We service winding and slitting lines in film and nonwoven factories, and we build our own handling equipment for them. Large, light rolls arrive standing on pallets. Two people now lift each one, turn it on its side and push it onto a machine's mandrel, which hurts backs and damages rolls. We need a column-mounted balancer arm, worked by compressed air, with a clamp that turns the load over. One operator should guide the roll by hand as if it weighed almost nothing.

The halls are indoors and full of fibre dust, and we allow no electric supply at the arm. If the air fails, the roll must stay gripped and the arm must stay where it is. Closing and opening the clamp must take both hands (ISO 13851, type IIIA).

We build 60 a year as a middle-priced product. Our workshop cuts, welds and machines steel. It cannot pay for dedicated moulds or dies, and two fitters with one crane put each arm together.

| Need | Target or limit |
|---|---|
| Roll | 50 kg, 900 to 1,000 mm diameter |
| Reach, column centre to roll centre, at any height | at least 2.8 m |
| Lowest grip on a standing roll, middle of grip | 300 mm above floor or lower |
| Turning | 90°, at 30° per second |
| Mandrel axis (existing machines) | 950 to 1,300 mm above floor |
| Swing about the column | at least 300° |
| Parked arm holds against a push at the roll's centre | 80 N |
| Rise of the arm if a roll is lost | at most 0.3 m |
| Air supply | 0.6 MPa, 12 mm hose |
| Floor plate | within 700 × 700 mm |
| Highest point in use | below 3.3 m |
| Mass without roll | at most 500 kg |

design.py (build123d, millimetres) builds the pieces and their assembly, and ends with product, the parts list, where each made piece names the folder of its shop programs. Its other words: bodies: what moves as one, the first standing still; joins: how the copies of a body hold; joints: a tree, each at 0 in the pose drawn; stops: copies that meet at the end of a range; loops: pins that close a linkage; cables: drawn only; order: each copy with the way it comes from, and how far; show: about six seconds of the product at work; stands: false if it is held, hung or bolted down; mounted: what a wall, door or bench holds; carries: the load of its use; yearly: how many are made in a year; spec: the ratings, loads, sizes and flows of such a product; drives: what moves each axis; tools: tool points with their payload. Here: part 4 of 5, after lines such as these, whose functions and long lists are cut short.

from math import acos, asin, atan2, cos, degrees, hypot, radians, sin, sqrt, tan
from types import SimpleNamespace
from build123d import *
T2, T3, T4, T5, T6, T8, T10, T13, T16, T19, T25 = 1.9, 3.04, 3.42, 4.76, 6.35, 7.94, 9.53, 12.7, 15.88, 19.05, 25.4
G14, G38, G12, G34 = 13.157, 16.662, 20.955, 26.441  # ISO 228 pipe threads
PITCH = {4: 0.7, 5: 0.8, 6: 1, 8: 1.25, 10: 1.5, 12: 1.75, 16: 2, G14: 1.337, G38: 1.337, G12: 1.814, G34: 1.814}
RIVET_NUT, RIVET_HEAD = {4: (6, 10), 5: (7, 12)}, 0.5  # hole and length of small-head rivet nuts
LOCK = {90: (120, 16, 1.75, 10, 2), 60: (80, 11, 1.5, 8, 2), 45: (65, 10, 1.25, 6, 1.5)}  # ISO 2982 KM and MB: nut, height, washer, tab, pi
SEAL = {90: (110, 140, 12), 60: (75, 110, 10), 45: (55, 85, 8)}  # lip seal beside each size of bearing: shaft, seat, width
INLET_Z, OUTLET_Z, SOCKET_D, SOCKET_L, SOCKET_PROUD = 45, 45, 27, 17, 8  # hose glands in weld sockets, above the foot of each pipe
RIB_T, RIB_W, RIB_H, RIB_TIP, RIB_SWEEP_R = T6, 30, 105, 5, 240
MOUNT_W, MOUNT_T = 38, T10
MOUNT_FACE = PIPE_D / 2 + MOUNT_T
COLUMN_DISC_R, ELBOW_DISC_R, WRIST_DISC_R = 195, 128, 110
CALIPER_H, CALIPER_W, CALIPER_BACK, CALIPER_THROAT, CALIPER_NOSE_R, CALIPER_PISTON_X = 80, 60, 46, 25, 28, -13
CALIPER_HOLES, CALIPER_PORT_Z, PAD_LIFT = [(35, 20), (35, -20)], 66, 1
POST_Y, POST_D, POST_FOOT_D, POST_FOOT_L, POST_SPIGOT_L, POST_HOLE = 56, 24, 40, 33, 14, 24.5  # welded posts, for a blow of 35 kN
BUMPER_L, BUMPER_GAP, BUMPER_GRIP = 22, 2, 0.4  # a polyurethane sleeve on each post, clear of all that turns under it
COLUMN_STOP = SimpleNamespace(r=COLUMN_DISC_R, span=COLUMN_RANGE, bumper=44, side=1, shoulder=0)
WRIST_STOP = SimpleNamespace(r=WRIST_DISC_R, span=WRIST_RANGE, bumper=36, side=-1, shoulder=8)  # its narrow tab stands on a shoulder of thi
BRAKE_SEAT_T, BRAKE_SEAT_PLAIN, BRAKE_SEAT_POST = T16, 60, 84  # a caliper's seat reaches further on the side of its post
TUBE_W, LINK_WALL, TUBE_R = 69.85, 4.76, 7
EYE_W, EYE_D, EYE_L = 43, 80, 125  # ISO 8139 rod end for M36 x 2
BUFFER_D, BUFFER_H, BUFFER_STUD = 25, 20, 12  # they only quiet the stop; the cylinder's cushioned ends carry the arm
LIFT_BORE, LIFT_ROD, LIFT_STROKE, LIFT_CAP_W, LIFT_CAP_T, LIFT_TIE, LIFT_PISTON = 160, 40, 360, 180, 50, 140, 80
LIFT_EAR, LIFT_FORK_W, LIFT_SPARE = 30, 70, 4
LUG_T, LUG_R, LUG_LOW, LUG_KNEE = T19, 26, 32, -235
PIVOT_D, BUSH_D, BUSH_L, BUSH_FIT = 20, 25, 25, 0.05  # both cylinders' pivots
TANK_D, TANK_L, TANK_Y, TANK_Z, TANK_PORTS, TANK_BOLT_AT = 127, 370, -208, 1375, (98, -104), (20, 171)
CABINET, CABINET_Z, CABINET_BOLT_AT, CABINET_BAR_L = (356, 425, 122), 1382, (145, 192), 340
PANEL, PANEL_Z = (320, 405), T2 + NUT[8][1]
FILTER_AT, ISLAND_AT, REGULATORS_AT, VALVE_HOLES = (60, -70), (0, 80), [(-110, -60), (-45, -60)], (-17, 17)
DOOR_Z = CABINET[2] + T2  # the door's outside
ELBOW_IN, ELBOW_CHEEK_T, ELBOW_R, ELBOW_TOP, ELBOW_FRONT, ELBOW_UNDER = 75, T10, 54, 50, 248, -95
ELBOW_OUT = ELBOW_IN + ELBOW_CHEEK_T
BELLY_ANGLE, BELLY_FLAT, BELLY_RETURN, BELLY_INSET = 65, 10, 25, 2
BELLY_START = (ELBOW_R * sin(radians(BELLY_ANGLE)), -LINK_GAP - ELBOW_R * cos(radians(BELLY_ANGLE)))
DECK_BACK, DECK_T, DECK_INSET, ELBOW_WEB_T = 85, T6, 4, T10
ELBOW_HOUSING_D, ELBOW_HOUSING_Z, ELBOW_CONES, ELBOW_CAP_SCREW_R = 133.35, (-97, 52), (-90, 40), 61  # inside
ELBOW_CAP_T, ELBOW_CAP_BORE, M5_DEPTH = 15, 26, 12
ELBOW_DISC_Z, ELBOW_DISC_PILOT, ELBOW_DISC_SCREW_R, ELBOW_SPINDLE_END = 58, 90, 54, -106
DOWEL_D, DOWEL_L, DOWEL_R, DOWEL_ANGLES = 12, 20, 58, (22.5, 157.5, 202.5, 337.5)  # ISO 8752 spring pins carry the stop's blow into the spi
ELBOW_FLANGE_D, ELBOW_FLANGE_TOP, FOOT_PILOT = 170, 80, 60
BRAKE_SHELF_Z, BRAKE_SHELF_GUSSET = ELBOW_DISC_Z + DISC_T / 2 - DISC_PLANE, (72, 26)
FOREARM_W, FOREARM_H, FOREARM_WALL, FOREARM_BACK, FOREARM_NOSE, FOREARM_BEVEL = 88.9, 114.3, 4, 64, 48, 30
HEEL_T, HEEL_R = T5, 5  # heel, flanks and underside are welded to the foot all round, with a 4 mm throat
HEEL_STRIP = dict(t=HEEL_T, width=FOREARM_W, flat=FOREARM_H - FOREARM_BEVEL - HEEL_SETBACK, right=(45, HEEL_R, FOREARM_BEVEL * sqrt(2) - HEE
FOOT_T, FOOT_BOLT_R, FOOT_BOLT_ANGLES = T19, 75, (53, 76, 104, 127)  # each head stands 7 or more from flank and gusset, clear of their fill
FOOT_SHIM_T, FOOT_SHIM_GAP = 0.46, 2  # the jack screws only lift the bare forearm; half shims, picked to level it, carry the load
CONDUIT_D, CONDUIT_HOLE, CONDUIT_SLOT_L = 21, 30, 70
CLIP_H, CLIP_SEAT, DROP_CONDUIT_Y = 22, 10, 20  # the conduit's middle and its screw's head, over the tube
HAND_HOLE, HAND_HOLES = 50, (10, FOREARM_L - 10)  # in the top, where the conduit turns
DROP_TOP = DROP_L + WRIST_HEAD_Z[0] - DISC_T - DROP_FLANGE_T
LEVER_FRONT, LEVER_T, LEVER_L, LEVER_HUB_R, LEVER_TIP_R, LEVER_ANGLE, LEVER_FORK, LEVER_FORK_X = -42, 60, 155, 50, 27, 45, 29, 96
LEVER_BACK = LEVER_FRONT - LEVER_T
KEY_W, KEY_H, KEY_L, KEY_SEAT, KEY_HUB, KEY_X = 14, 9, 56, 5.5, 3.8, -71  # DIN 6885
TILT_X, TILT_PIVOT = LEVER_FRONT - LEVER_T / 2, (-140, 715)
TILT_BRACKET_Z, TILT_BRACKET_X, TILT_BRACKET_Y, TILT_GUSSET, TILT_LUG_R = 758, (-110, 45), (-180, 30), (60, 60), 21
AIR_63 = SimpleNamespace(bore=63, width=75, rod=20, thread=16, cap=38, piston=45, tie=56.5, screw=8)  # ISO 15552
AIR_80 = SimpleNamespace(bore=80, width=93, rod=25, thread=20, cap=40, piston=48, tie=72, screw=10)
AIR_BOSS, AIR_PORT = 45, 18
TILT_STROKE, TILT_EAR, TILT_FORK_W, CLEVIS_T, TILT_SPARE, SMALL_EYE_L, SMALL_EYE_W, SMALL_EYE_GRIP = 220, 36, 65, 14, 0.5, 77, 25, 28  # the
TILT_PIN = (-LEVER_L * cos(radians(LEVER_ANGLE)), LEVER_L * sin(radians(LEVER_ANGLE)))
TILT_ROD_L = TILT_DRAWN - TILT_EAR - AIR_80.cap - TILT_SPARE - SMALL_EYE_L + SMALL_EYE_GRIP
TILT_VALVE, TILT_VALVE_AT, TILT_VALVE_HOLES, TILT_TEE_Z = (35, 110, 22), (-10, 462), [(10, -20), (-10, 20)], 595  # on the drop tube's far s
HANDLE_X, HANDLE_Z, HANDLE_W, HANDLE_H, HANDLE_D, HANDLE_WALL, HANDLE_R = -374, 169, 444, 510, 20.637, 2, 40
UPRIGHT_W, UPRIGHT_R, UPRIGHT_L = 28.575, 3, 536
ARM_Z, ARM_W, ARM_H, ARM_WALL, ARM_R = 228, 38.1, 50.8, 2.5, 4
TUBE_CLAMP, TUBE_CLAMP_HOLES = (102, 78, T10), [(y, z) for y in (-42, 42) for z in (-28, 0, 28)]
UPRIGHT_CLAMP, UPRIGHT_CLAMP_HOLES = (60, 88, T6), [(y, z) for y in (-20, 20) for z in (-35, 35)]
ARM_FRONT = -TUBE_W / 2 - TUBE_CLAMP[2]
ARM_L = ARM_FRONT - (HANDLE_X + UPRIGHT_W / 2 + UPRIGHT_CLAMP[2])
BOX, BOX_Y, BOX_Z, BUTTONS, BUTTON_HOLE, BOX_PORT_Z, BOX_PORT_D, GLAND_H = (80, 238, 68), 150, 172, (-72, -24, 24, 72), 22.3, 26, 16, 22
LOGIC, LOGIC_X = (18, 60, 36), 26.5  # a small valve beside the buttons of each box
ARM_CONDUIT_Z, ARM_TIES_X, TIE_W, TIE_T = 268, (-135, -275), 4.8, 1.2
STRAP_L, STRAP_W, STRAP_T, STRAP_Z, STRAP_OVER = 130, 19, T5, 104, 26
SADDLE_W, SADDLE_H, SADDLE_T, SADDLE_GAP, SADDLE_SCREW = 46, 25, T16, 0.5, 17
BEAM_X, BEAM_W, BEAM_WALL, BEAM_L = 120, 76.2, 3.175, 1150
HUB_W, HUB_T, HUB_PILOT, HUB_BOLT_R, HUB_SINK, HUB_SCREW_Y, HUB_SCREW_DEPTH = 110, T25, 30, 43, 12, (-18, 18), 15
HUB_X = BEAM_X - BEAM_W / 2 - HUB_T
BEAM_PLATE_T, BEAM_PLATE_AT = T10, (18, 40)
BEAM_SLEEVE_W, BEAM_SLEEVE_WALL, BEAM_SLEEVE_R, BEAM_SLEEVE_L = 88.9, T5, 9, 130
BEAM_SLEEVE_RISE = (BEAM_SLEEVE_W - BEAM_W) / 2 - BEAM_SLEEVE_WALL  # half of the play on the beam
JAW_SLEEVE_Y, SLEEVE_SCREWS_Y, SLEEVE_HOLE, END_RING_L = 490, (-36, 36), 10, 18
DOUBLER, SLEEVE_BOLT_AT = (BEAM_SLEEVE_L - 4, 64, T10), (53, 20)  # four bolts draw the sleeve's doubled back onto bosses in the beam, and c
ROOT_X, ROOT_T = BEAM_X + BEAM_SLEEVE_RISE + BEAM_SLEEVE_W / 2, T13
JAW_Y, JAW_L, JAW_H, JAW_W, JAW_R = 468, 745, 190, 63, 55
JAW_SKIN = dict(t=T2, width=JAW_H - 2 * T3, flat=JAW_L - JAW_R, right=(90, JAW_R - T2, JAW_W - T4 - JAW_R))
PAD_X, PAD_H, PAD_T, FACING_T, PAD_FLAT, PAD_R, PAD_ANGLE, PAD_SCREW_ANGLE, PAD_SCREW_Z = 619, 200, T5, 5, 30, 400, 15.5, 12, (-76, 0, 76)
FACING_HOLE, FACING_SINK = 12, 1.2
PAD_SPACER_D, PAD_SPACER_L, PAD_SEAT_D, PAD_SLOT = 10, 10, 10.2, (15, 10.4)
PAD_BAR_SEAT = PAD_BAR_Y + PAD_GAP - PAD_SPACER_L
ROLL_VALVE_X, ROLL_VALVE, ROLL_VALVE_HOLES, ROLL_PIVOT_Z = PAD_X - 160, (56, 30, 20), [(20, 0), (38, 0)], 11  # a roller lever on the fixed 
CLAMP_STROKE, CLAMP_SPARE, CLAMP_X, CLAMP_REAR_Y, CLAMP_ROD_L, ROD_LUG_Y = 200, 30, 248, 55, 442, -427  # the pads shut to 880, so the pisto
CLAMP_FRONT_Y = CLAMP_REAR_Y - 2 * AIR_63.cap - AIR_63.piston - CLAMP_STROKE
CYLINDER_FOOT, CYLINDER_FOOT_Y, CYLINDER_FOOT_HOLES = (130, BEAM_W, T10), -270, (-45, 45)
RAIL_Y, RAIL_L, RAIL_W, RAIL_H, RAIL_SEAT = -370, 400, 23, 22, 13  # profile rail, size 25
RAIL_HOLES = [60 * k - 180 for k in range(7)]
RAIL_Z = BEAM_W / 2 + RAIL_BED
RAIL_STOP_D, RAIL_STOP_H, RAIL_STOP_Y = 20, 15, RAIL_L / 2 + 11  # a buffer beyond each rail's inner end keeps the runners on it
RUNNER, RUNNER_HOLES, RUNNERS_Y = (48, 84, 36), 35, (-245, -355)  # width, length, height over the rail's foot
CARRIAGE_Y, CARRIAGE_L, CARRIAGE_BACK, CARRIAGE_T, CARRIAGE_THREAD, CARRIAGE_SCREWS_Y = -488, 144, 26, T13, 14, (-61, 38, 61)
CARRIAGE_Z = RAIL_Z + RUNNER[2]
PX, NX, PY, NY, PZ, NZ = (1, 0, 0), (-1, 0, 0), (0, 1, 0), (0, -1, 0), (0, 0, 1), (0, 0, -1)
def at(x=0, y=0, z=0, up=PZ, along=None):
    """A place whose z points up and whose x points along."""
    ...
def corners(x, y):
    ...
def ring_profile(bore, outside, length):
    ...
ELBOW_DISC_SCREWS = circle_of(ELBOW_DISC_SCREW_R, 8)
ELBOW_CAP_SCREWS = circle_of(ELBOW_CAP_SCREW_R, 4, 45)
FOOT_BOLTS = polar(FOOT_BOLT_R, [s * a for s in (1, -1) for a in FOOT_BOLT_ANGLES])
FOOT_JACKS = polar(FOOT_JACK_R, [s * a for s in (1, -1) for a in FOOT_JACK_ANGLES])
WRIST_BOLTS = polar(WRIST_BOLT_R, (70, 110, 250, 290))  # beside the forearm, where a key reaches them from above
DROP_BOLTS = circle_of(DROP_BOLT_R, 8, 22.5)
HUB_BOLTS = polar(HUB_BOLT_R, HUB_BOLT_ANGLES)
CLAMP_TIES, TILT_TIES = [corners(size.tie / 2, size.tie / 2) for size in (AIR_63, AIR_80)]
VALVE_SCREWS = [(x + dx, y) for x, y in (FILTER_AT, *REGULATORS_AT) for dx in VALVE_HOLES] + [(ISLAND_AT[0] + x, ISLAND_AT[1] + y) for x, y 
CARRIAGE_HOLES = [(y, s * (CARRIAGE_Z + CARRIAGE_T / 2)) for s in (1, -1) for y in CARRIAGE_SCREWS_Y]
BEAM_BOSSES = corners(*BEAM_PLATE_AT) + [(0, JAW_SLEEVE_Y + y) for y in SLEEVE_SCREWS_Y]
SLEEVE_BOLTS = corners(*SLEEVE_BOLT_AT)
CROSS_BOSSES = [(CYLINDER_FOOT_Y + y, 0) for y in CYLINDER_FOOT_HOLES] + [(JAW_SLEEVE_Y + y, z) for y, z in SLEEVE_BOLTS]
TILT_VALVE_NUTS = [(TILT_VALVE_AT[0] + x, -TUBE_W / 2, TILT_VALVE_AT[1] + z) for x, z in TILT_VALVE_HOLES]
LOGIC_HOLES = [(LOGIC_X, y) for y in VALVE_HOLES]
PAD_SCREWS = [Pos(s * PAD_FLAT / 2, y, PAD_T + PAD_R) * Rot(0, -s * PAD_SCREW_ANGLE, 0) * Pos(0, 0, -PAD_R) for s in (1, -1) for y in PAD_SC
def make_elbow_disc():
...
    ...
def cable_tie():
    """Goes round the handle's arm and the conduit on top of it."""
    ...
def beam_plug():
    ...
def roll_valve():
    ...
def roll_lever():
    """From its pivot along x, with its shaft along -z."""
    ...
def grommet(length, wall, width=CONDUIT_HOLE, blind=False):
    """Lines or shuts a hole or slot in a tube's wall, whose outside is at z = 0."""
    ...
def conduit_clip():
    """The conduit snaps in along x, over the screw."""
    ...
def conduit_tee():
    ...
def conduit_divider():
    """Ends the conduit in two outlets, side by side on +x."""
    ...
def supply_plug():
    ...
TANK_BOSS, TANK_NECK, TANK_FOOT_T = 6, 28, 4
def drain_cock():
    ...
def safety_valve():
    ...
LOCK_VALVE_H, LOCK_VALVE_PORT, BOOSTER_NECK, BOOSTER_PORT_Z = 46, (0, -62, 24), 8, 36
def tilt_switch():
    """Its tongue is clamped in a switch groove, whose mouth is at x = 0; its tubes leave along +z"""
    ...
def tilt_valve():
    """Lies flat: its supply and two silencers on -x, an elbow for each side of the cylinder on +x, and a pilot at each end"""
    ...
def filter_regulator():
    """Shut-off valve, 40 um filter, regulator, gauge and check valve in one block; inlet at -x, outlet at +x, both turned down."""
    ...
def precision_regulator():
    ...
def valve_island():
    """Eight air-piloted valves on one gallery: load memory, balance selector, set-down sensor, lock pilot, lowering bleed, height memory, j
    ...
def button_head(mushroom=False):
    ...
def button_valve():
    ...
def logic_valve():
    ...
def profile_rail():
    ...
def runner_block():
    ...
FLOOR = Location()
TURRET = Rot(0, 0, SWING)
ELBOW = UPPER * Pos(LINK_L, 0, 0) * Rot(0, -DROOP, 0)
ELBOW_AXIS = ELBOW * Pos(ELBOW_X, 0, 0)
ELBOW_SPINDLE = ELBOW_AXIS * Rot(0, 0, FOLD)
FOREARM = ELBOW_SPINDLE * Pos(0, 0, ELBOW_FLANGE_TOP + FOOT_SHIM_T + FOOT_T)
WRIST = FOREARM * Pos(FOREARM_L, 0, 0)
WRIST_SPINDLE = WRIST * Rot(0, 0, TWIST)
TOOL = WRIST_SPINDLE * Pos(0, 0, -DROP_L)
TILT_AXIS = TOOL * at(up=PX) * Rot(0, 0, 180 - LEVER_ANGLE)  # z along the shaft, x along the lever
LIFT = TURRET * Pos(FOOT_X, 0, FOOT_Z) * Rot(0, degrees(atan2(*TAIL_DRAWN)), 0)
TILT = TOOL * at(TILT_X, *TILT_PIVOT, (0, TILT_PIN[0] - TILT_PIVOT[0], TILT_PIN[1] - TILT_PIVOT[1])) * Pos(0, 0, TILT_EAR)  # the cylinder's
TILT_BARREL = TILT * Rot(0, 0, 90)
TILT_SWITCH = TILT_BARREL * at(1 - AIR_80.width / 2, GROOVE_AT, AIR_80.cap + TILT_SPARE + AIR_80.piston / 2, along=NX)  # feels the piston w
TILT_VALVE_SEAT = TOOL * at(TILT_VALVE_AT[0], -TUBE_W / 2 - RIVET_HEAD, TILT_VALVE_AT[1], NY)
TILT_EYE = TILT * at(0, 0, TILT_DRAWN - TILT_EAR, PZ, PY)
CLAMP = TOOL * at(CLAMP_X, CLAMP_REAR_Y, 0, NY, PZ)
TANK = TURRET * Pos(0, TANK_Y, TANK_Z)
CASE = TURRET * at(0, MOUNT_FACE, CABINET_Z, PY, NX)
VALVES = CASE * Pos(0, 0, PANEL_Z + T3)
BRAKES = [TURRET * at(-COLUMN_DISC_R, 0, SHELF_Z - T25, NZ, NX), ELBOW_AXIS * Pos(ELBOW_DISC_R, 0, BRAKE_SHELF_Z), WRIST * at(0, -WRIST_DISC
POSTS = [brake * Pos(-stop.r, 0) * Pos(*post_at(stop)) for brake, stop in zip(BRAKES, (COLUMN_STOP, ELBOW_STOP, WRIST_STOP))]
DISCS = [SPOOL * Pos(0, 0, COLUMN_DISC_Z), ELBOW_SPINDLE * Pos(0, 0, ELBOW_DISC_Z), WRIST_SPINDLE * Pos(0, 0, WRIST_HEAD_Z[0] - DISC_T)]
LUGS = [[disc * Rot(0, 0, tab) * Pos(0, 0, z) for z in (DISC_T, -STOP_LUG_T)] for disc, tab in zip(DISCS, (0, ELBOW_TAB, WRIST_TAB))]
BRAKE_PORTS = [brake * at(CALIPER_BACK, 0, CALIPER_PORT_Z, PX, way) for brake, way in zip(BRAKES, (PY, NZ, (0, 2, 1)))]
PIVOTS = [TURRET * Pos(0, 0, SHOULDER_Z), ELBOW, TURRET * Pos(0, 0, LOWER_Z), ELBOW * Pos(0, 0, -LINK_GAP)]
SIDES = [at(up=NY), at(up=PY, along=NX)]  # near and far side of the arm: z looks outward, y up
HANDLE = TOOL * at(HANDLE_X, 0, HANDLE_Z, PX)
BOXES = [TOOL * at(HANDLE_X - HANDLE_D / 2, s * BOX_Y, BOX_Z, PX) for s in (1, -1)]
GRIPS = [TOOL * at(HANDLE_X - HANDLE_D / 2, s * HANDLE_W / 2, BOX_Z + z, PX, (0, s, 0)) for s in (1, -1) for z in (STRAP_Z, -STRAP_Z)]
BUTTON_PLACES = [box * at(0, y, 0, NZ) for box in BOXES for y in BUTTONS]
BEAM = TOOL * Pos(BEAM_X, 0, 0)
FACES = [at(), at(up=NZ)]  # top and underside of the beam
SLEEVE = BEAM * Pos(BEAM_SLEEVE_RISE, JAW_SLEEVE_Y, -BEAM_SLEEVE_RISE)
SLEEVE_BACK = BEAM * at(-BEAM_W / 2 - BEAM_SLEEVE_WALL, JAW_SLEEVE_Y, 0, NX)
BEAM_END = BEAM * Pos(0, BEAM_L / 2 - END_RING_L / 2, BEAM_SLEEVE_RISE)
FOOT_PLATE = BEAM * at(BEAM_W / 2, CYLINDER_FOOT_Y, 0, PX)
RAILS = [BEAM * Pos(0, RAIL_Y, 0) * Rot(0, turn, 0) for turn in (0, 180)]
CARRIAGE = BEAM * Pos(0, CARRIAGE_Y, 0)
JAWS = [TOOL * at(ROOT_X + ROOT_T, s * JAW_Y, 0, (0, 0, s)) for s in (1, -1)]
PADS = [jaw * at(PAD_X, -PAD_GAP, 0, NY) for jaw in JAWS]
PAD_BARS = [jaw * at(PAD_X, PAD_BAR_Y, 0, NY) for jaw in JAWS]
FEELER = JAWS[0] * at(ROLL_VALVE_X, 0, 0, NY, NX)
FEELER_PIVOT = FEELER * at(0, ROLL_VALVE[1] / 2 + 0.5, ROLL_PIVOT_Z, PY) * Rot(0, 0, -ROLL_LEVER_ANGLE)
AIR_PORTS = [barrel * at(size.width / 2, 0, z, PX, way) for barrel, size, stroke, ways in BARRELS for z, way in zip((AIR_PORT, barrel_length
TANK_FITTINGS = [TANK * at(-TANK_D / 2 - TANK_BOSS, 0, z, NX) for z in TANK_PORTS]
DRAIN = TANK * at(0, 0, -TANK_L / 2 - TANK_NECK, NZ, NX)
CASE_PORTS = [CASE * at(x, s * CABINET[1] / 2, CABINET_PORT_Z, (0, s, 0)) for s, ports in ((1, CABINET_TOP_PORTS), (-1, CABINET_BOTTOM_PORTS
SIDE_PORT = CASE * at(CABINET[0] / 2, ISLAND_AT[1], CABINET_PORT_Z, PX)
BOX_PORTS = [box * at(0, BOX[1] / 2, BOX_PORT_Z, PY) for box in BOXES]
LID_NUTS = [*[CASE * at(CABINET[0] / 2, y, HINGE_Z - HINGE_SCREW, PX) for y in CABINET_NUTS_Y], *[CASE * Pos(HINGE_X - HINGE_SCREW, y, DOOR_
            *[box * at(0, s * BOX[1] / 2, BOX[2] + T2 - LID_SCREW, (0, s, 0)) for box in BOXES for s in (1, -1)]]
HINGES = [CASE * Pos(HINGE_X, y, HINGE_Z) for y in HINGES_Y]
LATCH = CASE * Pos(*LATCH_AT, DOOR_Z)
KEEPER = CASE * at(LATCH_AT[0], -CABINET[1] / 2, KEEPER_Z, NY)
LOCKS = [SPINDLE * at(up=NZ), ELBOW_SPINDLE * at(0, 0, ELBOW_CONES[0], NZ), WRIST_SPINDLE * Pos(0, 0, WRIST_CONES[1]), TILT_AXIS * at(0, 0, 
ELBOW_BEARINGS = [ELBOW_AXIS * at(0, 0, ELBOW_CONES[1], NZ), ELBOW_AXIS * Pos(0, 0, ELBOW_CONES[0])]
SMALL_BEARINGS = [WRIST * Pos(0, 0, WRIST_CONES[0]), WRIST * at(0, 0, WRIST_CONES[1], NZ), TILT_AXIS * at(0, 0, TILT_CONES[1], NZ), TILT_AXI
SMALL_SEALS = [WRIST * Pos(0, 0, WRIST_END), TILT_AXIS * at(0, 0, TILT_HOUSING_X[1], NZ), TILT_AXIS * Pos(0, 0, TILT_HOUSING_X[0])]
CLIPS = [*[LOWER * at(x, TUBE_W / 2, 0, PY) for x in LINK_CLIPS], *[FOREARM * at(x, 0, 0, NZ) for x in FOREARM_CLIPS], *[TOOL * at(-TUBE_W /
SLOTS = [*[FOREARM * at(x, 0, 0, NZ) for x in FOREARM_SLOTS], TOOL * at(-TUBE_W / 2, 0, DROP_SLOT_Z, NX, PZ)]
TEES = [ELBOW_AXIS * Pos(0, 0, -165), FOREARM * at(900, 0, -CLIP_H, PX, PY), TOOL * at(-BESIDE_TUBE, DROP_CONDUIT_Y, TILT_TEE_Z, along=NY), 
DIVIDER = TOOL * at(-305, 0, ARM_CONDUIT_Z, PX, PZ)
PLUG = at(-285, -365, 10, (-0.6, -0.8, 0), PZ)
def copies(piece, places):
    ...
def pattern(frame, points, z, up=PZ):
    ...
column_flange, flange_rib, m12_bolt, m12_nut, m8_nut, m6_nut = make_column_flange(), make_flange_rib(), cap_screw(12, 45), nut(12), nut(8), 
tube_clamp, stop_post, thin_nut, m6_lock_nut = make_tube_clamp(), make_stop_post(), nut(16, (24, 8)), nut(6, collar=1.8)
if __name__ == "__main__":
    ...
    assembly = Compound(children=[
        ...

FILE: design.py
        *copies(hex_bolt(8, 12), [TURRET * at(x, -MOUNT_FACE - TANK_FOOT_T, TANK_Z + z, NY) for x, z in corners(*TANK_BOLT_AT)]),  # Receiver bolt
        *copies(fitting(G38, 21, FITTING_L), TANK_FITTINGS),  # Receiver fitting
        TANK * Pos(0, 0, TANK_L / 2 + TANK_BOSS) * safety_valve(),  # Safety valve-1
        DRAIN * drain_cock(),  # Drain cock-1
        CASE * make_cabinet(),  # Cabinet-1
        *copies(cap_screw(8, 30), pattern(CASE, corners(*CABINET_BOLT_AT), -MOUNT_T, NZ)),  # Cabinet screw
        *copies(m8_nut, pattern(CASE, corners(*CABINET_BOLT_AT), T2) + pattern(VALVES, corners(*CABINET_BOLT_AT), 0)),  # Cabinet nut
        CASE * Pos(0, 0, PANEL_Z) * make_valve_panel(),  # Valve panel-1
        VALVES * Pos(*FILTER_AT) * filter_regulator(),  # Filter regulator-1
        *copies(precision_regulator(), pattern(VALVES, REGULATORS_AT, 0)),  # Balance regulator
        VALVES * Pos(*ISLAND_AT) * valve_island(),  # Valve island-1
        *copies(cap_screw(4, 10), pattern(CASE, VALVE_SCREWS, PANEL_Z, NZ) + [place for box in BOXES for place in pattern(box, LOGIC_HOLES, 0, NZ)]),  # Valve screw
        CASE_PORTS[0] * conduit_elbow(),  # Conduit elbow-1
        *copies(bushing(16), [*CASE_PORTS[1:], SIDE_PORT]),  # Hose bushing
        CASE * at(0, 0, DOOR_Z, NZ, PY) * make_cabinet_cover(),  # Cabinet cover-1
        *copies(hinge_half(False), HINGES),  # Cabinet hinge
        *copies(hinge_half(True), HINGES),  # Door hinge
        LATCH * at(0, 0, -T2, NZ) * door_latch(),  # Door latch-1
        LATCH * latch_cam(),  # Latch cam-1
        KEEPER * Pos(0, 0, RIVET_HEAD) * cap_screw(5, 20),  # Keeper screw-1
        *copies(rivet_nut(4), LID_NUTS),  # Lid nut
        *copies(cap_screw(4, 10), [place * Pos(0, 0, RIVET_HEAD + T2) for place in LID_NUTS]),  # Lid screw

        *copies(make_elbow_cheek(), [ELBOW * at(0, y, 0, NY) for y in (-ELBOW_IN, ELBOW_OUT)]),  # Elbow cheek
        *copies(make_elbow_deck(), [ELBOW * Pos(0, 0, z) for z in (ELBOW_UNDER + DECK_INSET, ELBOW_TOP - DECK_INSET - DECK_T)]),  # Elbow deck
        ELBOW_AXIS * make_elbow_housing(),  # Elbow housing-1
        ELBOW * at(ELBOW_FRONT - ELBOW_WEB_T, 0, (ELBOW_TOP + ELBOW_UNDER) / 2, PX) * make_elbow_web(),  # Elbow web-1
        ELBOW * Pos(BELLY_START[0], 0, BELLY_START[1]) * Rot(0, -BELLY_ANGLE, 0) * Pos(BELLY_FLAT / 2, 0, BELLY_INSET) * make_elbow_belly(),  # Elbow belly-1
        ELBOW_AXIS * Pos(0, 0, BRAKE_SHELF_Z - BRAKE_SEAT_T) * make_brake_shelf(),  # Brake shelf-1
        ELBOW * at(ELBOW_FRONT, -RIB_T / 2, BRAKE_SHELF_Z - BRAKE_SEAT_T, PY) * make_shelf_gusset(),  # Shelf gusset-1
        *copies(bearing_cup(60), ELBOW_BEARINGS),  # Elbow cup
        *copies(bearing_cone(60), ELBOW_BEARINGS),  # Elbow cone
        ELBOW_AXIS * at(0, 0, ELBOW_HOUSING_Z[1], NZ) * lip_seal(60),  # Elbow seal-1
        ELBOW_SPINDLE * make_elbow_spindle(),  # Elbow spindle-1
        DISCS[1] * make_elbow_disc(),  # Elbow disc-1
        *copies(make_elbow_lug(), LUGS[1]),  # Elbow lug
        *copies(spring_pin(), [DISCS[1] * Rot(0, 0, a) * Pos(DOWEL_R, 0) for a in DOWEL_ANGLES]),  # Disc dowel
        *copies(sunk_screw(5, 12), pattern(ELBOW_SPINDLE, ELBOW_DISC_SCREWS, ELBOW_DISC_Z, NZ)),  # Disc screw
        LOCKS[1] * tab_washer(60),  # Elbow tab washer-1
        LOCKS[1] * Pos(0, 0, LOCK[60][2]) * lock_nut(60),  # Elbow lock nut-1
        ELBOW_AXIS * Pos(0, 0, ELBOW_HOUSING_Z[0]) * make_elbow_cap(),  # Elbow cap-1
        *copies(cap_screw(5, 25), pattern(ELBOW_AXIS, ELBOW_CAP_SCREWS, ELBOW_HOUSING_Z[0] - ELBOW_CAP_T, NZ)),  # Elbow cap screw

        FOREARM * Pos(0, 0, -FOOT_T) * make_forearm_foot(),  # Forearm foot-1
        *copies(make_foot_shim(), [ELBOW_SPINDLE * at(0, 0, ELBOW_FLANGE_TOP, along=way) for way in (PX, NX)]),  # Foot shim
        FOREARM * Pos(0, 0, FOREARM_H / 2) * make_forearm_tube(),  # Forearm tube-1
        FOREARM * at(-FOREARM_BACK - HEEL_T, 0, HEEL_STRIP["flat"] / 2, PX, PZ) * make_forearm_heel(),  # Forearm heel-1
        WRIST * at(FOREARM_NOSE, 0, FOREARM_H / 2, PX) * make_forearm_end(),  # Forearm end-1
        *copies(make_root_gusset(), [FOREARM * at(-s * RIB_T / 2, s * FOREARM_W / 2, 0, (s, 0, 0), (0, s, 0)) for s in (1, -1)]),  # Root gusset
        *copies(make_nose_gusset(), [WRIST * at(-s * RIB_T / 2, s * FOREARM_W / 2, 0, (s, 0, 0), (0, s, 0)) for s in (1, -1)]),  # Nose gusset
        FOREARM * at(-FOREARM_BACK - HEEL_T, -RIB_T / 2, 0, PY, NX) * make_heel_gusset(),  # Heel gusset-1
        WRIST * make_wrist_pad(),  # Wrist pad-1
        *copies(cap_screw(10, 35), pattern(FOREARM, FOOT_BOLTS, 0)),  # Forearm bolt
        *copies(cap_screw(6, 40), pattern(FOREARM, FOOT_JACKS, 40 - FOOT_T - FOOT_SHIM_T)),  # Forearm jack screw
        *copies(m6_nut, pattern(FOREARM, FOOT_JACKS, 0)),  # Forearm jack nut

        WRIST * make_wrist_housing(),  # Wrist housing-1
        BRAKES[2] * Pos(-WRIST_DISC_R, 0, -BRAKE_SEAT_T) * make_wrist_bracket(),  # Wrist bracket-1
        *copies(cap_screw(8, 25), pattern(WRIST, WRIST_BOLTS, 0)),  # Wrist bolt

        *copies(bearing_cup(45), SMALL_BEARINGS),  # Small cup
        *copies(bearing_cone(45), SMALL_BEARINGS),  # Small cone
        *copies(lip_seal(45), SMALL_SEALS),  # Small seal
        WRIST_SPINDLE * make_wrist_spindle(),  # Wrist spindle-1
        *copies(tab_washer(45), LOCKS[2:]),  # Small tab washer
        *copies(lock_nut(45), [lock * Pos(0, 0, LOCK[45][2]) for lock in LOCKS[2:]]),  # Small lock nut
        DISCS[2] * make_wrist_disc(),  # Wrist disc-1
        *copies(make_wrist_lug(), LUGS[2]),  # Wrist lug
        TOOL * Pos(0, 0, DROP_TOP) * make_drop_flange(),  # Drop flange-1
        *copies(cap_screw(8, 30), pattern(TOOL, DROP_BOLTS, DROP_TOP, NZ)),  # Drop bolt
        TOOL * make_drop_tube(),  # Drop tube-1

        TILT_AXIS * make_tilt_housing(),  # Tilt housing-1
        TOOL * Pos(0, 0, TILT_BRACKET_Z) * make_tilt_bracket(),  # Tilt bracket-1
        TOOL * at(TILT_X - LUG_T / 2, *TILT_PIVOT, PX) * make_tilt_lug(),  # Tilt lug-1
        TOOL * at(RIB_T / 2, -TUBE_W / 2, TILT_BRACKET_Z + T13, NX, NY) * make_tilt_gusset(),  # Tilt gusset-1
        TILT_AXIS * make_tilt_shaft(),  # Tilt shaft-1
        TILT_AXIS * Pos(0, 0, LEVER_FRONT) * make_lever_spacer(),  # Lever spacer-1
        TILT_AXIS * at(22.5 - KEY_SEAT, 0, KEY_X, PX, PZ) * parallel_key(),  # Lever key-1
        TILT_AXIS * Pos(0, 0, LEVER_BACK) * make_tilt_lever(),  # Tilt lever-1
        TILT_BARREL * air_cylinder(AIR_80, TILT_STROKE),  # Tilt cylinder-1
        TILT * Pos(0, 0, AIR_80.cap + TILT_SPARE) * air_rod(AIR_80, TILT_ROD_L),  # Tilt rod-1
        TILT * tilt_clevis(),  # Tilt clevis-1
        *copies(cap_screw(10, 30), pattern(TILT, TILT_TIES, -CLEVIS_T, NZ)),  # Clevis screw
        TILT_EYE * rod_end(PIVOT_D, 50, SMALL_EYE_W, SMALL_EYE_L, 27.5, AIR_80.thread, 33),  # Tilt rod end-1
        TILT_EYE * at(0, 0, -SMALL_EYE_L, NZ) * nut(AIR_80.thread, (30, 10)),  # Tilt rod nut-1
        TOOL * at(TILT_X + TILT_FORK_W / 2, *TILT_PIVOT, PX) * shoulder_screw(TILT_FORK_W),  # Clevis bolt-1
        TOOL * at(LEVER_FRONT, *TILT_PIN, PX) * shoulder_screw(LEVER_T),  # Lever bolt-1
        *copies(nut(16, collar=4.8), [TOOL * at(TILT_X - TILT_FORK_W / 2, *TILT_PIVOT, NX), TOOL * at(LEVER_BACK, *TILT_PIN, NX), LIFT * at(0, LIFT_FORK_W / 2, 0, PY)]),  # Pivot nut
        *copies(thin_nut, [TOOL * at(CLAMP_X, ROD_LUG_Y, 0, PY), TOOL * at(CLAMP_X, ROD_LUG_Y - T13, 0, NY)]),  # Rod nut
        *copies(throttle(), AIR_PORTS),  # Flow control
        TILT_SWITCH * tilt_switch(),  # Tilt switch-1
        *copies(rivet_nut(4), [TOOL * at(*p, NY) for p in TILT_VALVE_NUTS]),  # Valve nut
        TILT_VALVE_SEAT * tilt_valve(),  # Tilt valve-1
        *copies(cap_screw(4, 30), pattern(TILT_VALVE_SEAT, TILT_VALVE_HOLES, TILT_VALVE[2])),  # Tilt valve screw

        TOOL * at(TUBE_W / 2, 0, ARM_Z, PX) * tube_clamp,  # Front clamp plate-1
        TOOL * at(ARM_FRONT, 0, ARM_Z, PX) * tube_clamp,  # Rear clamp plate-1
        *copies(cap_screw(6, 100), pattern(TOOL * at(0, 0, ARM_Z, PX), TUBE_CLAMP_HOLES, -ARM_FRONT)),  # Tube clamp screw
        *copies(m6_lock_nut, pattern(TOOL * at(0, 0, ARM_Z, PX), TUBE_CLAMP_HOLES, ARM_FRONT, NZ)),  # Tube clamp nut
        TOOL * at(ARM_FRONT - ARM_L, 0, ARM_Z, PX) * make_handle_arm(),  # Handle arm-1
        *copies(make_upright_clamp(), [TOOL * at(HANDLE_X + x, 0, ARM_Z, PX) for x in (UPRIGHT_W / 2, -UPRIGHT_W / 2 - T6)]),  # Upright clamp
        *copies(cap_screw(6, 50), pattern(TOOL * at(HANDLE_X, 0, ARM_Z, PX), UPRIGHT_CLAMP_HOLES, UPRIGHT_W / 2 + T6)),  # Upright screw
        *copies(m6_lock_nut, pattern(TOOL * at(HANDLE_X, 0, ARM_Z, PX), UPRIGHT_CLAMP_HOLES, -UPRIGHT_W / 2 - T6, NZ)),  # Upright nut
        TOOL * Pos(HANDLE_X, 0, HANDLE_Z - UPRIGHT_L / 2) * make_handle_upright(),  # Handle upright-1
        *copies(make_upright_end(), [TOOL * at(HANDLE_X, 0, HANDLE_Z + s * UPRIGHT_L / 2, (0, 0, s)) for s in (1, -1)]),  # Upright end
        *copies(make_handle_bow(), [HANDLE, HANDLE * Rot(0, 0, 180)]),  # Handle bow
        *copies(make_button_box(), BOXES),  # Button box
        *copies(make_box_strap(), [grip * Pos(STRAP_OVER - STRAP_L / 2, 0, -STRAP_T) for grip in GRIPS]),  # Box strap
        *copies(make_tube_saddle(), [grip * at(0, SADDLE_T / 2, SADDLE_GAP, NY) for grip in GRIPS]),  # Tube saddle
        *copies(cap_screw(4, 30), [grip * Pos(s * SADDLE_SCREW, 0, SADDLE_GAP + SADDLE_H) for grip in GRIPS for s in (1, -1)]),  # Saddle screw
        *copies(button_head(), BUTTON_PLACES[3::4]),  # Clamp button
        *copies(button_head(), BUTTON_PLACES[5:7]),  # Black button
        BUTTON_PLACES[1] * button_head(),  # Reset button-1
        BUTTON_PLACES[2] * button_head(),  # Release button-1
        BUTTON_PLACES[4] * button_head(),  # Brake button-1
        BUTTON_PLACES[0] * button_head(True),  # Stop button-1
        *copies(button_valve(), [place * at(0, 0, -T2, NZ) for place in BUTTON_PLACES]),  # Button valve
        BOXES[0] * Pos(LOGIC_X, 0, T2) * logic_valve(),  # Run valve-1
        BOXES[1] * Pos(LOGIC_X, 0, T2) * logic_valve(),  # Two-hand block-1
        *copies(bushing(BOX_PORT_D, GLAND_H), BOX_PORTS),  # Box gland
        *copies(make_button_lid(), [box * at(0, 0, BOX[2] + T2, NZ, PY) for box in BOXES]),  # Button lid
        *copies(cable_tie(), [TOOL * at(x, 0, ARM_Z, PX) for x in ARM_TIES_X]),  # Cable tie

        TOOL * at(HUB_X, 0, 0, PX) * make_hub_plate(),  # Hub plate-1
        *copies(cap_screw(10, 25), pattern(TOOL * at(HUB_X, 0, 0, PX), HUB_BOLTS, HUB_T - HUB_SINK)),  # Hub bolt
        BEAM * make_beam(),  # Beam-1
        *copies(make_beam_plate(), [TOOL * face * Pos(0, 0, BEAM_W / 2) for face in FACES]),  # Beam plate
        *copies(make_beam_boss(), pattern(BEAM, BEAM_BOSSES, 0) + [BEAM * at(0, y, z, PX) for y, z in CROSS_BOSSES]),  # Beam boss
        *copies(cap_screw(8, 22), [TOOL * face * Pos(x, y, BEAM_W / 2 + BEAM_PLATE_T) for face in FACES for x, y in BEAM_PLATE_HOLES] + pattern(FOOT_PLATE, [(y, 0) for y in CYLINDER_FOOT_HOLES], CYLINDER_FOOT[2])),  # Beam screw
        SLEEVE * make_beam_sleeve(),  # Beam sleeve-1
        *copies(cap_screw(8, 50), pattern(BEAM, BEAM_BOSSES[4:], BEAM_W / 2 - 13 + 50)),  # Sleeve screw
        *copies(m8_nut, pattern(BEAM, BEAM_BOSSES[4:], BEAM_W / 2 + BEAM_SLEEVE_WALL)),  # Sleeve nut
        SLEEVE_BACK * make_sleeve_doubler(),  # Sleeve doubler-1
        *copies(cap_screw(8, 25), pattern(SLEEVE_BACK, SLEEVE_BOLTS, DOUBLER[2])),  # Sleeve bolt
        BEAM_END * make_end_ring(),  # End ring-1
        BEAM_END * at(0, END_RING_L / 2, 0, PY) * make_beam_end(),  # Beam end-1
        BEAM_END * Pos(0, 0, BEAM_W / 2 - BEAM_SLEEVE_RISE + 10) * cap_screw(5, 10),  # End screw-1
        BEAM * at(0, -BEAM_L / 2, 0, NY) * beam_plug(),  # Beam plug-1
        FOOT_PLATE * make_cylinder_foot(),  # Cylinder foot-1
        TOOL * at(CLAMP_X, CLAMP_FRONT_Y, 0, NY) * make_cylinder_bracket(),  # Cylinder bracket-1
        CLAMP * air_cylinder(AIR_63, CLAMP_STROKE),  # Clamp cylinder-1
        CLAMP * Pos(0, 0, AIR_63.cap + CLAMP_SPARE) * air_rod(AIR_63, CLAMP_ROD_L),  # Clamp rod-1
        *copies(cap_screw(8, 25), pattern(TOOL * at(CLAMP_X, CLAMP_FRONT_Y, 0, NY), CLAMP_TIES, T13)),  # Cylinder screw
        *copies(profile_rail(), [rail * Pos(0, 0, RAIL_Z) for rail in RAILS]),  # Rail
        *copies(make_rail_bar(), [rail * Pos(0, 0, BEAM_W / 2) for rail in RAILS]),  # Rail bar
        *copies(cap_screw(6, 25), [rail * Pos(0, y, RAIL_Z + RAIL_SEAT) for rail in RAILS for y in RAIL_HOLES]),  # Rail screw
        *copies(rubber_buffer(RAIL_STOP_D, RAIL_STOP_H), [rail * Pos(0, RAIL_STOP_Y, RAIL_Z) for rail in RAILS]),  # Rail stop
        *copies(runner_block(), [BEAM * Pos(0, y, 0) * face * Pos(0, 0, RAIL_Z) for face in FACES for y in RUNNERS_Y]),  # Runner
        *copies(make_carriage_plate(), [CARRIAGE * Pos(0, 0, z) for z in (CARRIAGE_Z, -CARRIAGE_Z - CARRIAGE_T)]),  # Carriage plate
        *copies(cap_screw(6, 20), [CARRIAGE * Pos(x, y, 0) * face * Pos(0, 0, CARRIAGE_Z + CARRIAGE_T) for face in FACES for x, y in RUNNER_SCREWS]),  # Runner screw
        TOOL * at(ROOT_X, CARRIAGE_Y, 0, PX) * make_carriage_front(),  # Carriage front-1
        *copies(cap_screw(6, 25), pattern(TOOL * at(ROOT_X, CARRIAGE_Y, 0, PX), CARRIAGE_HOLES, ROOT_T)),  # Carriage screw
        TOOL * at(CLAMP_X, ROD_LUG_Y, 0, NY) * make_rod_lug(),  # Rod lug-1
        TOOL * at(ROOT_X, JAW_Y + JAW_W / 2, 0, PX) * make_jaw_root(),  # Jaw root-1
        *copies(make_jaw_face(), [jaw * at(JAW_L / 2, 0, 0, PY) for jaw in JAWS]),  # Jaw face
        *copies(make_pad_bar(), PAD_BARS),  # Pad bar
        *copies(turned(ring_profile(5.3, PAD_SPACER_D, PAD_SPACER_L)), [bar * Pos(0, y, PAD_BAR_SEAT) for bar in PAD_BARS for y in PAD_SCREW_Z]),  # Pad spacer
        *copies(make_jaw_skin(), [jaw * at(JAW_SKIN["flat"] / 2, JAW_W, 0, NY) for jaw in JAWS]),  # Jaw skin
        *copies(make_jaw_edge(), [jaw * Pos(0, 0, z) for jaw in JAWS for z in (JAW_H / 2 - T3, -JAW_H / 2)]),  # Jaw edge
        *copies(make_pad(), PADS),  # Pad
        *copies(make_pad_facing(), [pad * Pos(0, 0, PAD_T) for pad in PADS]),  # Pad facing
        *copies(sunk_screw(5, 25), [pad * Pos(0, y, PAD_T) for pad in PADS for y in PAD_SCREW_Z]),  # Pad screw
        *copies(sunk_screw(4, 8), [pad * place * Pos(0, 0, FACING_T - FACING_SINK) for pad in PADS for place in PAD_SCREWS]),  # Facing screw
        FEELER * roll_valve(),  # Roll valve-1
        FEELER_PIVOT * roll_lever(),  # Roll lever-1
        *copies(cap_screw(4, 25), pattern(FEELER, ROLL_VALVE_HOLES, ROLL_VALVE[2])),  # Roll valve screw
        *copies(grommet(CONDUIT_HOLE, FOREARM_WALL), [FOREARM * at(up=NZ), WRIST * at(up=NZ)]),  # Round grommet
        *copies(grommet(HAND_HOLE, FOREARM_WALL, HAND_HOLE, blind=True), [FOREARM * Pos(x, 0, FOREARM_H) for x in HAND_HOLES]),  # Blind grommet
        *copies(grommet(CONDUIT_SLOT_L, FOREARM_WALL), SLOTS),  # Slot grommet
        *copies(rivet_nut(5), [*CLIPS, KEEPER]),  # Clip nut
        *copies(conduit_clip(), CLIPS),  # Conduit clip
        *copies(sunk_screw(5, 20), [clip * Pos(0, 0, CLIP_SEAT) for clip in CLIPS]),  # Clip screw
        *copies(conduit_tee(), TEES),  # Conduit tee
        DIVIDER * conduit_divider(),  # Conduit divider-1
        PLUG * supply_plug(),  # Supply plug-1
    ])


# ================================================================ pieces
CREAM, LIME, BLACK, ZINC, BRIGHT = "#f3f0e2 paint", "#a8d530 paint", "#161616 paint", "zinc steel", "stainless steel"
S235, S355, SHAFT, ALU, INOX = "mild steel S235", "structural steel S355", "alloy steel 42CrMo4", "aluminium 6061-T6", "stainless steel 304"


def made(material, finish, *names, folder=None):
    return {name: {"folder": folder or name.lower().replace(" ", "_"), "material": material, "finish": finish} for name in names}


def standard(size, *names, finish="blackened steel"):
    return {name: {"bought": size, "finish": finish} for name in names}


def unit(what, material, finish, grams, *threads):
    return {"bought": what, "material": material, "finish": finish, "grams": grams, **({"threads": list(threads)} if threads else {})}


def thread(male, d, place, depth, pitch=None):
    """A thread that runs down from a place."""
    return {"male": male, "d": d, "pitch": pitch or PITCH[d], "from": list(place.position), "to": list((place * Pos(0, 0, -depth)).position)}


def tapped(d, points, depth):
    return [thread(False, d, at(x, y, 0, NZ), depth) for x, y in points]


def air_threads(size, stroke):
    length, ties = barrel_length(size, stroke), corners(size.tie / 2, size.tie / 2)
    return [*tapped(size.screw, ties, 18), *[thread(False, size.screw, at(x, y, length), 18) for x, y in ties],
            *[thread(False, G38, at(size.width / 2, 0, z, PX), 12) for z in (AIR_PORT, length - AIR_PORT)]]


BRAKE_N = 2200  # with pads of friction 0.4: 320 N m at the column, 200 at the elbow, 170 at the wrist
LIFT_UNIT = f"pneumatic cylinder, ISO 15552 body, bore {LIFT_BORE}, stroke {LIFT_STROKE}, low friction, cushioned, with a short clevis on its rear cap"
TILT_UNIT = f"pneumatic cylinder ISO 15552, bore {AIR_80.bore}, stroke {TILT_STROKE}, cushioned, extended rod"
CLAMP_UNIT = f"pneumatic cylinder ISO 15552, bore {AIR_63.bore}, stroke {CLAMP_STROKE}, cushioned, extended rod"
BRAKE_UNIT = f"air cylinder, bore 50, in a floating disc brake caliper with a 3:1 lever; its spring applies {BRAKE_N} N, and air from 0.4 MPa releases it"
HINGE_UNIT, LATCH_UNIT, FEELER_UNIT = "screw-on flag hinge 64 for a corner", "snap-in quarter-turn latch with cam", "3/2 valve M5 with a spring-returned roller lever"
LIFT_PORT = thread(False, G34, at(LIFT_CAP_W / 2, 0, LIFT_CAP_T / 2, PX), 18)
BUTTON_THREAD = thread(True, 22, at(), 14, 1)

pieces = {
    **made(S235, CREAM, "Base plate", "Base gusset", "Flange rib", "Column flange", "Shelf", "Receiver bar", "Cabinet bar", "Head flange",
           "Head cheek", "Front web", "Rear web", "Head roof", "Slide ledge", "Pin slide", "Jack block", "Pin cap", "Eared cap"),
    **made(S355, CREAM, "Pedestal pipe", "Column pipe", "Column housing", "Lower seat", "Upper seat", "Spindle flange", "Foot lug", "Brake block"),
    **made(S355, CREAM, "Column post", folder="stop_post"),
    **made(ALU, CREAM, "Seal cap", "Tilt lever", "Tube saddle"),
    **made(S235, CREAM, "Front clamp plate", folder="tube_clamp"),
    **made(S235, LIME, "Rear clamp plate", folder="tube_clamp"),
    **made("steel DC01", CREAM, "Button lid"),
    **made("steel DC01", LIME, "Button box"),
    **made(S355, LIME, "Link tube", "Link boss", "Fish plate", "Tail plate", "Elbow housing", "Forearm tube", "Wrist pad", "Wrist housing", "Drop tube", "Tilt housing", "Beam",
           "Brake shelf", "Wrist bracket", "Stop post", "Drop flange", "Beam boss", "Rail bar"),
    **made(S235, LIME, "Link stay", "Elbow cheek", "Elbow deck", "Elbow web", "Elbow belly", "Shelf gusset", "Forearm foot", "Forearm heel", "Forearm end", "Root gusset", "Nose gusset", "Heel gusset",
           "Tilt bracket", "Tilt gusset", "Tilt lug", "Handle arm", "Upright clamp", "Handle upright", "Upright end", "Handle bow", "Box strap", "Hub plate", "Beam plate", "End ring", "Beam end"),
    **made(S235, BLACK, "Cylinder foot", "Cylinder bracket", "Rod lug", "Jaw face", "Jaw skin", "Jaw edge"),
    **made(S355, "blackened steel", "Pad bar"),
    **made(S355, BLACK, "Beam sleeve", "Sleeve doubler", "Jaw root", "Carriage front"),
    **made(ALU, "black anodised aluminium", "Carriage plate"),
    **made(S235, "#b9d87a paint", "Pad"),
    **made("rubber NBR", "#6fae84 rubber", "Pad facing"),
    **made(SHAFT, ZINC, "Column spindle", "Elbow spindle", "Wrist spindle", "Tilt shaft", "Upper pin", "Lower pin", "Elbow pin", "Tail pin"),  # bar bought quenched and tempered
    **made(S355, ZINC, "Inner sleeve", "Long spacer", "Short spacer", "Slide spacer", "Tail spacer", "Lever spacer"),
    **made(INOX, BRIGHT, "Column disc", "Elbow disc", "Wrist disc", "Column lug", "Elbow lug", "Wrist lug", "Foot shim", "Cabinet", "Cabinet cover"),
    **made("aluminium 5052-H32", "aluminium", "Valve panel"),
    **made("acetal (POM)", "black plastic", "Elbow cap"),

    # Cap screws are 10.9 and washers 300 HV. Every screw without a lock nut is set with medium threadlocker. Bolted faces that carry the arm are masked in painting.
    **standard("ISO4762 M12x45", "Flange bolt"), **standard("ISO4762 M12x40", "Levelling screw", "Spindle bolt"), **standard("ISO7089 M12", "Spindle washer"),
    **standard("ISO4762 M10x35", "Head jack screw", "Forearm bolt", "Block screw"), **standard("ISO4762 M10x30", "Clevis screw"),
    **standard("ISO4762 M10x25", "Hub bolt"), **standard("ISO4762 M8x50", "Seal cap screw", "Brake block screw", "Sleeve screw"),
    **standard("ISO4762 M8x30", "Caliper screw", "Cabinet screw", "Drop bolt"), **standard("ISO4762 M8x25", "Cylinder screw", "Sleeve bolt"),
    **standard("ISO4762 M8x25", "Wrist bolt", finish=ZINC), **standard("ISO4762 M8x22", "Beam screw"), **standard("ISO4762 M8x20", "Pin screw"), **standard("ISO4762 M8x20", "Tail screw", finish=ZINC),
    **standard("ISO4762 M6x100", "Tube clamp screw"), **standard("ISO4762 M6x50", "Upright screw"), **standard("ISO4762 M6x40", "Forearm jack screw"),
    **standard("ISO4762 M6x25", "Carriage screw", "Rail screw"), **standard("ISO4762 M6x20", "Runner screw"), **standard("ISO4762 M6x16", "Eared cap screw"), **standard("ISO4762 M6x10", "Grease screw"),
    **standard("ISO4762 M5x20", "Keeper screw", finish=ZINC), **standard("ISO4762 M4x25", "Roll valve screw"),
    **standard("ISO4762 M5x25", "Elbow cap screw"), **standard("ISO4762 M5x10", "End screw"), **standard("ISO4762 M4x30", "Saddle screw", "Tilt valve screw"), **standard("ISO4762 M4x10", "Valve screw", "Lid screw", finish=ZINC),
    **standard("ISO10642 M5x20", "Clip screw"), **standard("ISO10642 M5x25", "Pad screw", finish=ZINC), **standard("ISO10642 M5x12", "Disc screw"), **standard("ISO10642 M4x8", "Facing screw", finish=ZINC),
    **standard("ISO4026 M8x50", "Slide screw"), **standard("ISO4017 M8x12", "Receiver bolt"), **standard("ISO7089 M10", "Block washer"),
    **standard("ISO4032 M12", "Flange nut", "Levelling nut"), **standard("ISO4032 M10", "Head jack nut"), **standard("ISO4032 M8", "Cabinet nut", "Sleeve nut"), **standard("ISO4032 M6", "Forearm jack nut"),
    **standard("ISO7040 M6", "Tube clamp nut", "Upright nut"), **standard("ISO7040 M16", "Pivot nut", finish=ZINC),
    **standard("ISO4035 M16x1.5", "Rod nut", finish=ZINC), **standard("ISO4035 M20x1.5", "Tilt rod nut", finish=ZINC),

    **{f"{name} {ring}": unit(f"tapered roller bearing {number}", "bearing steel 100Cr6", "steel", grams)
       for name, number, rings in (("Column", 30218, (850, 1700)), ("Elbow", 30212, (310, 590)), ("Small", 30209, (170, 310))) for ring, grams in zip(("cup", "cone"), rings)},
    **{f"{name} seal": unit("radial shaft seal {}x{}x{}".format(*SEAL[d]), "rubber NBR", "black rubber", grams) for name, d, grams in (("Column", 90, 110), ("Elbow", 60, 70), ("Small", 45, 40))},
    **{f"{name} lock nut": unit(f"bearing lock nut KM{d // 5}", "steel C45", "steel", grams, thread(False, d, at(z=LOCK[d][1]), LOCK[d][1], LOCK[d][4])) for name, d, grams in (("Column", 90, 560), ("Elbow", 60, 170), ("Small", 45, 120))},
    **{f"{name} tab washer": unit(f"tab washer MB{d // 5}", "steel DC01", "steel", grams) for name, d, grams in (("Column", 90, 62), ("Elbow", 60, 25), ("Small", 45, 15))},
    "Link outer ring": unit("double-row ball bearing 3207-2RS", "bearing steel 100Cr6", "steel", 290),
    "Link inner ring": unit("double-row ball bearing 3207-2RS", "bearing steel 100Cr6", "steel", 150),
    **{name: unit(f"polyurethane spring sleeve {stop.bumper}x{POST_D}x{BUMPER_L}, 95 Shore A", "TPU", "black rubber", grams) for name, stop, grams in (("Stop bumper", COLUMN_STOP, 28), ("Wrist bumper", WRIST_STOP, 15))},
    "Disc dowel": unit(f"slotted spring pin ISO 8752 {DOWEL_D}x{DOWEL_L}, heavy duty", "spring steel", "blackened steel", 11),
    "Pad spacer": unit("spacer sleeve 10x5.3x10", "free-cutting steel 11SMnPb30", ZINC, 4.4),
    "Pivot bush": unit("bronze bush 20x25x25", "sintered bronze", "bronze", 30),
    **{name: unit(f"small-head rivet nut M{d}", S235, ZINC, grams, thread(False, d, at(z=RIVET_HEAD), RIVET_NUT[d][1])) for name, d, grams in (("Lid nut", 4, 1.2), ("Valve nut", 4, 1.2), ("Clip nut", 5, 1.8))},
    "Lever key": unit(f"parallel key DIN 6885 A {KEY_W}x{KEY_H}x{KEY_L}", "steel C45", "steel", 52),
    **{name: unit(f"shoulder screw {PIVOT_D}x{length}, M16", "alloy steel 42CrMo4", "blackened steel", 110 + 2.5 * length, thread(True, 16, at(z=-length), 22))
       for name, length in (("Foot bolt", LIFT_FORK_W), ("Clevis bolt", TILT_FORK_W), ("Lever bolt", LEVER_T))},
    **{name: unit(f"rubber buffer {d}x{height} with M6 stud", "rubber NR", "black rubber", grams, thread(True, 6, at(), BUFFER_STUD))
       for name, d, height, grams in (("Lift buffer", BUFFER_D, BUFFER_H, 22), ("Rail stop", RAIL_STOP_D, RAIL_STOP_H, 12))},
    "Caliper": unit(BRAKE_UNIT, ALU, "aluminium", 800, *tapped(8, CALIPER_HOLES, 17), thread(False, G14, at(CALIPER_BACK, 0, CALIPER_PORT_Z, PX), 9)),
    "Caliper fitting": unit("swivel push-in elbow G1/4", "brass C360", "black plastic", 20, thread(True, G14, at(), 8)),
    "Brake piston": unit(BRAKE_UNIT, ALU, "dark grey paint", 60),
    "Lift foot cap": unit(LIFT_UNIT, "aluminium A380", BLACK, 3300, LIFT_PORT),
    "Lift head cap": unit(LIFT_UNIT, "aluminium A380", "#3a3a3c paint", 2900, LIFT_PORT),
    "Lift barrel": unit(LIFT_UNIT, "aluminium 6063-T6", "aluminium", 3080),
    "Lift tie rod": unit(LIFT_UNIT, "steel C45", ZINC, 750),
    "Lift rod": unit(LIFT_UNIT, "steel C45", "chrome", 7400, thread(True, 36, at(z=52 - EYE_L), 74, 2)),
    "Lift rod nut": unit("thin nut ISO 8675 M36x2", "steel C45", ZINC, 220, thread(False, 36, at(z=18), 18, 2)),
    "Lift rod end": unit("spherical rod end ISO 8139 M36x2, bore 35", "steel C45", ZINC, 1400, thread(False, 36, at(0, 0, -EYE_L, NZ), 58, 2)),
    "Tilt cylinder": unit(TILT_UNIT, "aluminium 6063-T6", "aluminium", 3100, *air_threads(AIR_80, TILT_STROKE)),
    "Tilt rod": unit(TILT_UNIT, "steel C45", "chrome", 2100, thread(True, AIR_80.thread, at(z=TILT_ROD_L), 40, 1.5)),
    "Tilt clevis": unit("narrow rear clevis ISO 15552 AB6 for bore 80", "aluminium A380", BLACK, 520),
    "Tilt rod end": unit("spherical rod end ISO 8139 M20x1.5, bore 20", "steel C45", ZINC, 400, thread(False, AIR_80.thread, at(0, 0, -SMALL_EYE_L, NZ), 33, 1.5)),
    "Clamp cylinder": unit(CLAMP_UNIT, "aluminium 6063-T6", "aluminium", 2000, *air_threads(AIR_63, CLAMP_STROKE)),
    "Clamp rod": unit(CLAMP_UNIT, "steel C45", "chrome", 1180, thread(True, 16, at(z=CLAMP_ROD_L), 40, 1.5)),
    "Flow control": unit("flow control with pilot-operated check valve G3/8", "brass C360", "nickel", 70, thread(True, G38, at(), 9)),
    "Lock valve": unit("air-piloted 2/2 spool valve G3/4, shut by its spring and tight both ways, with two tappings on the cylinder's side", ALU, "#26262a paint", 480,
                       thread(True, G34, at(), 12), thread(False, G34, at(z=LOCK_VALVE_H), 14)),
    "Booster": unit("relieving volume booster G3/4 with a throttled exhaust", "aluminium A380", "#26262a paint", 850, thread(True, G34, at(), 12)),
    "Silencer": unit("exhaust flow limiter with silencer G3/4", "sintered bronze", "bronze", 70, thread(True, G34, at(), 12)),
    "Weld socket": unit("weld-in half socket G1/2", S235, CREAM, 30, thread(False, G12, at(up=NZ), SOCKET_L)),
    "Air union": unit("bored-through compression gland G1/2 for 12 mm tube", "brass C360", "nickel", 60, thread(True, G12, at(), 14)),
    "Supply plug": unit("quick coupler plug for 12 mm tube", "brass C360", "nickel", 45),

    "Receiver": unit("air receiver 4 l, 1 MPa", S235, CREAM, 3300, *[thread(False, G38, place, 10) for place in (*[at(-TANK_D / 2 - TANK_BOSS, 0, z, NX) for z in TANK_PORTS], at(0, 0, -TANK_L / 2 - TANK_NECK, NZ), at(z=TANK_L / 2 + TANK_BOSS))]),
    "Receiver fitting": unit("push-in fitting G3/8 for 12 mm tube", "brass C360", "dark grey plastic", 35, thread(True, G38, at(), 9)),
    "Safety valve": unit("safety valve G3/8, 0.9 MPa", "brass C360", "nickel", 55, thread(True, G38, at(), 9)),
    "Drain cock": unit("ball valve G3/8 with wing lever", "brass CW617N", "brass", 105, thread(True, G38, at(), 9)),
    "Filter regulator": unit("filter regulator G1/2 with lockable shut-off, gauge and check valve", "aluminium A380", "light grey paint", 1100, *tapped(4, [(x, 0) for x in VALVE_HOLES], 10)),
    "Balance regulator": unit("precision pressure regulator G1/4 with gauge, 0.01 to 0.8 MPa", "aluminium A380", "light grey paint", 340, *tapped(4, [(x, 0) for x in VALVE_HOLES], 10)),
    "Valve island": unit("eight-station air-piloted valve manifold with logic elements", ALU, "aluminium", 2600, *tapped(4, corners(110, 25), 10)),
    "Tilt valve": unit("air-piloted 5/3 valve G1/4, exhaust centre, 800 l/min, with push-in elbows and silencers", ALU, "aluminium", 300),
    "Lift switch": unit("pneumatic proximity switch, 3/2, with a clip for a 16 mm tie rod", "PA6-GF30", "black plastic", 30),
    "Tilt switch": unit("pneumatic proximity switch, 3/2, with a clamp for a switch groove", "PA6-GF30", "black plastic", 12),
    "Run valve": unit("air-piloted 3/2 valve M5, self-holding down to 0.45 MPa", ALU, "aluminium", 90, *tapped(4, [(0, y) for y in VALVE_HOLES], 10)),
    "Two-hand block": unit("pneumatic two-hand control block, ISO 13851 type IIIA", "PA6-GF30", "black plastic", 90, *tapped(4, [(0, y) for y in VALVE_HOLES], 10)),
    "Roll valve": unit(FEELER_UNIT, "zinc", "dark grey paint", 130),
    "Roll lever": unit(FEELER_UNIT, "steel C45", ZINC, 40),
    **{f"{name} button": unit("spring-return push button head 22 mm", "PA6", f"{colour} plastic", 20, BUTTON_THREAD) for name, colour in (("Clamp", "green"), ("Black", "black"), ("Reset", "blue"), ("Release", "yellow"))},
    "Brake button": unit("latching push button head 22 mm", "PA6", "white plastic", 20, BUTTON_THREAD),
    "Stop button": unit("latching mushroom head 22 mm", "PA6", "red plastic", 30, BUTTON_THREAD),
    "Button valve": unit("3/2 panel valve for a 22 mm head", "PA6-GF30", "black plastic", 60, thread(False, 22, at(up=NZ), 15, 1)),
    "Conduit elbow": unit("snap-in 90 degree elbow for 21 mm conduit and a 28 mm hole", "PA6", "black plastic", 22),
    "Hose bushing": unit("snap bushing 16", "PA6", "black plastic", 2),
    "Box gland": unit("snap-in hose gland 16", "PA6", "black plastic", 7),
    "Cable tie": unit("cable tie 4.8 x 300", "PA6", "black plastic", 2),
    "Cabinet hinge": unit(HINGE_UNIT, INOX, BRIGHT, 28),
    "Door hinge": unit(HINGE_UNIT, INOX, BRIGHT, 24),
    "Door latch": unit(LATCH_UNIT, "PA6-GF30", "black plastic", 12),
    "Latch cam": unit(LATCH_UNIT, "zinc", "chrome", 40),
    "Beam plug": unit("ribbed plug for 76.2 square tube", "LDPE", "black plastic", 25),
    "Blind grommet": unit("blind rubber grommet for a 50 mm hole", "rubber NBR", "black rubber", 6),
    "Round grommet": unit("rubber grommet for a 30 mm hole", "rubber NBR", "black rubber", 2),
    "Slot grommet": unit("oval rubber grommet 70 x 30", "rubber NBR", "black rubber", 4),
    "Conduit clip": unit("screw-on clip for 21 mm conduit", "PA6", "black plastic", 6),
    "Conduit tee": unit("hinged tee for 21 mm conduit", "PA6", "black plastic", 15),
    "Conduit divider": unit("hinged end divider for 21 mm conduit, with two 12 mm outlets", "PA6", "black plastic", 17),
    "Rail": unit(f"profile rail HGR25 x {RAIL_L}", "bearing steel 100Cr6", "steel", 1280),
    "Runner": unit("ball runner block HGL25CA", "bearing steel 100Cr6", "blackened steel", 420, *[thread(False, 6, at(x, y, RUNNER[2]), 9) for x, y in corners(RUNNER_HOLES / 2, RUNNER_HOLES / 2)]),
}

# ================================================================ order of assembly, with each copy's link and its joins (welds are MAG fillets)
bodies, joins = {"base": []}, []


def each(piece, first, last=None):
    """The names of copies 1 to first, or first to last."""
    return [f"{piece}-{k}" for k in (range(first, last + 1) if last else range(1, first + 1))]


def spot(frame, x=0, y=0, z=0):
    return [round(v, 3) for v in (frame * Pos(x, y, z)).position]


def way(frame, direction):
    return [round(v, 6) for v in (frame * Pos(direction)).position - frame.position]


def put(body, names, frame=None, direction=PZ, travel=80, **held):
    """One step: the copies come from a direction of a frame, ride on a body (or each on its own), and are joined to what is there."""
    names = [names] if isinstance(names, str) else names
    for name, link in zip(names, [body] * len(names) if isinstance(body, str) else body):
        bodies.setdefault(link, []).append(name)
        joins.extend([name, other, kind] for kind, others in held.items() for other in others)
    return {"put": names, **({"from": way(frame, direction), "travel": travel} if frame else {})}


def one_by_one(body, names, frames, direction=PZ, travel=80, **held):
    return [put(body, name, frame, direction, travel, **held) for name, frame in zip(names, frames)]


def singly(body, names, frame, direction=PZ, travel=80):
    return [put(body, name, frame, direction, travel) for name in names]


def led_in(body, name, frame, *moves):
    """A copy whose way in turns a corner; the moves lead from its place outward."""
    return {**put(body, name), "path": [way(frame, move) for move in moves]}


def aside(name, steps, frame, direction, travel, then=None):
    way_in = {"path": [way(frame, Vector(direction) * travel), way(frame, then)]} if then else {"from": way(frame, direction), "travel": travel}
    return [{"group": name, "steps": steps}, {"put": [f"@{name}"], **way_in}]


def bearing(rings, k, links, frame, seat, shaft=None, travel=150):
    outer, inner = (f"{ring}-{k}" for ring in rings)
    joins.extend([[outer, seat, "press"], *([[inner, shaft, "press"]] if shaft else [])])
    return put(links, [outer, inner], frame, NZ, travel)


def locked(body, name, k, frame):
    return [put(body, f"{name} tab washer-{k}", frame), put(body, f"{name} lock nut-{k}", frame)]


def lugged_disc(body, name, direction, travel):
    disc = f"{name} disc-1"
    return aside(f"{name.lower()} disc", [put(body, disc), put(body, f"{name} lug-1", FLOOR, weld=[disc]), put(body, f"{name} lug-2", FLOOR, NZ, weld=[disc])], FLOOR, direction, travel)


def brake(body, k, name, screws, travel=120):
    frame = BRAKES[k - 1]
    return [put((body, name), [f"Caliper-{k}", f"Brake piston-{k}"], frame, PX, travel), put(body, screws, frame, NZ, 60), put(body, f"Caliper fitting-{k}", frame, PX, 40)]


def link_eye(link, holder, k):
    """Bearings and sleeve of boss k; all but the outer rings stand still with the pin."""
    near, far = (PIVOTS[k - 1] * side * at(up=NZ) for side in SIDES)
    rings = ("Link outer ring", "Link inner ring")
    return [bearing(rings, 2 * k - 1, (link, holder), near, f"Link boss-{k}", travel=40), put(holder, f"Inner sleeve-{k}", far, NZ, 140), put((link, holder), [f"{ring}-{2 * k}" for ring in rings], far, NZ, 40)]
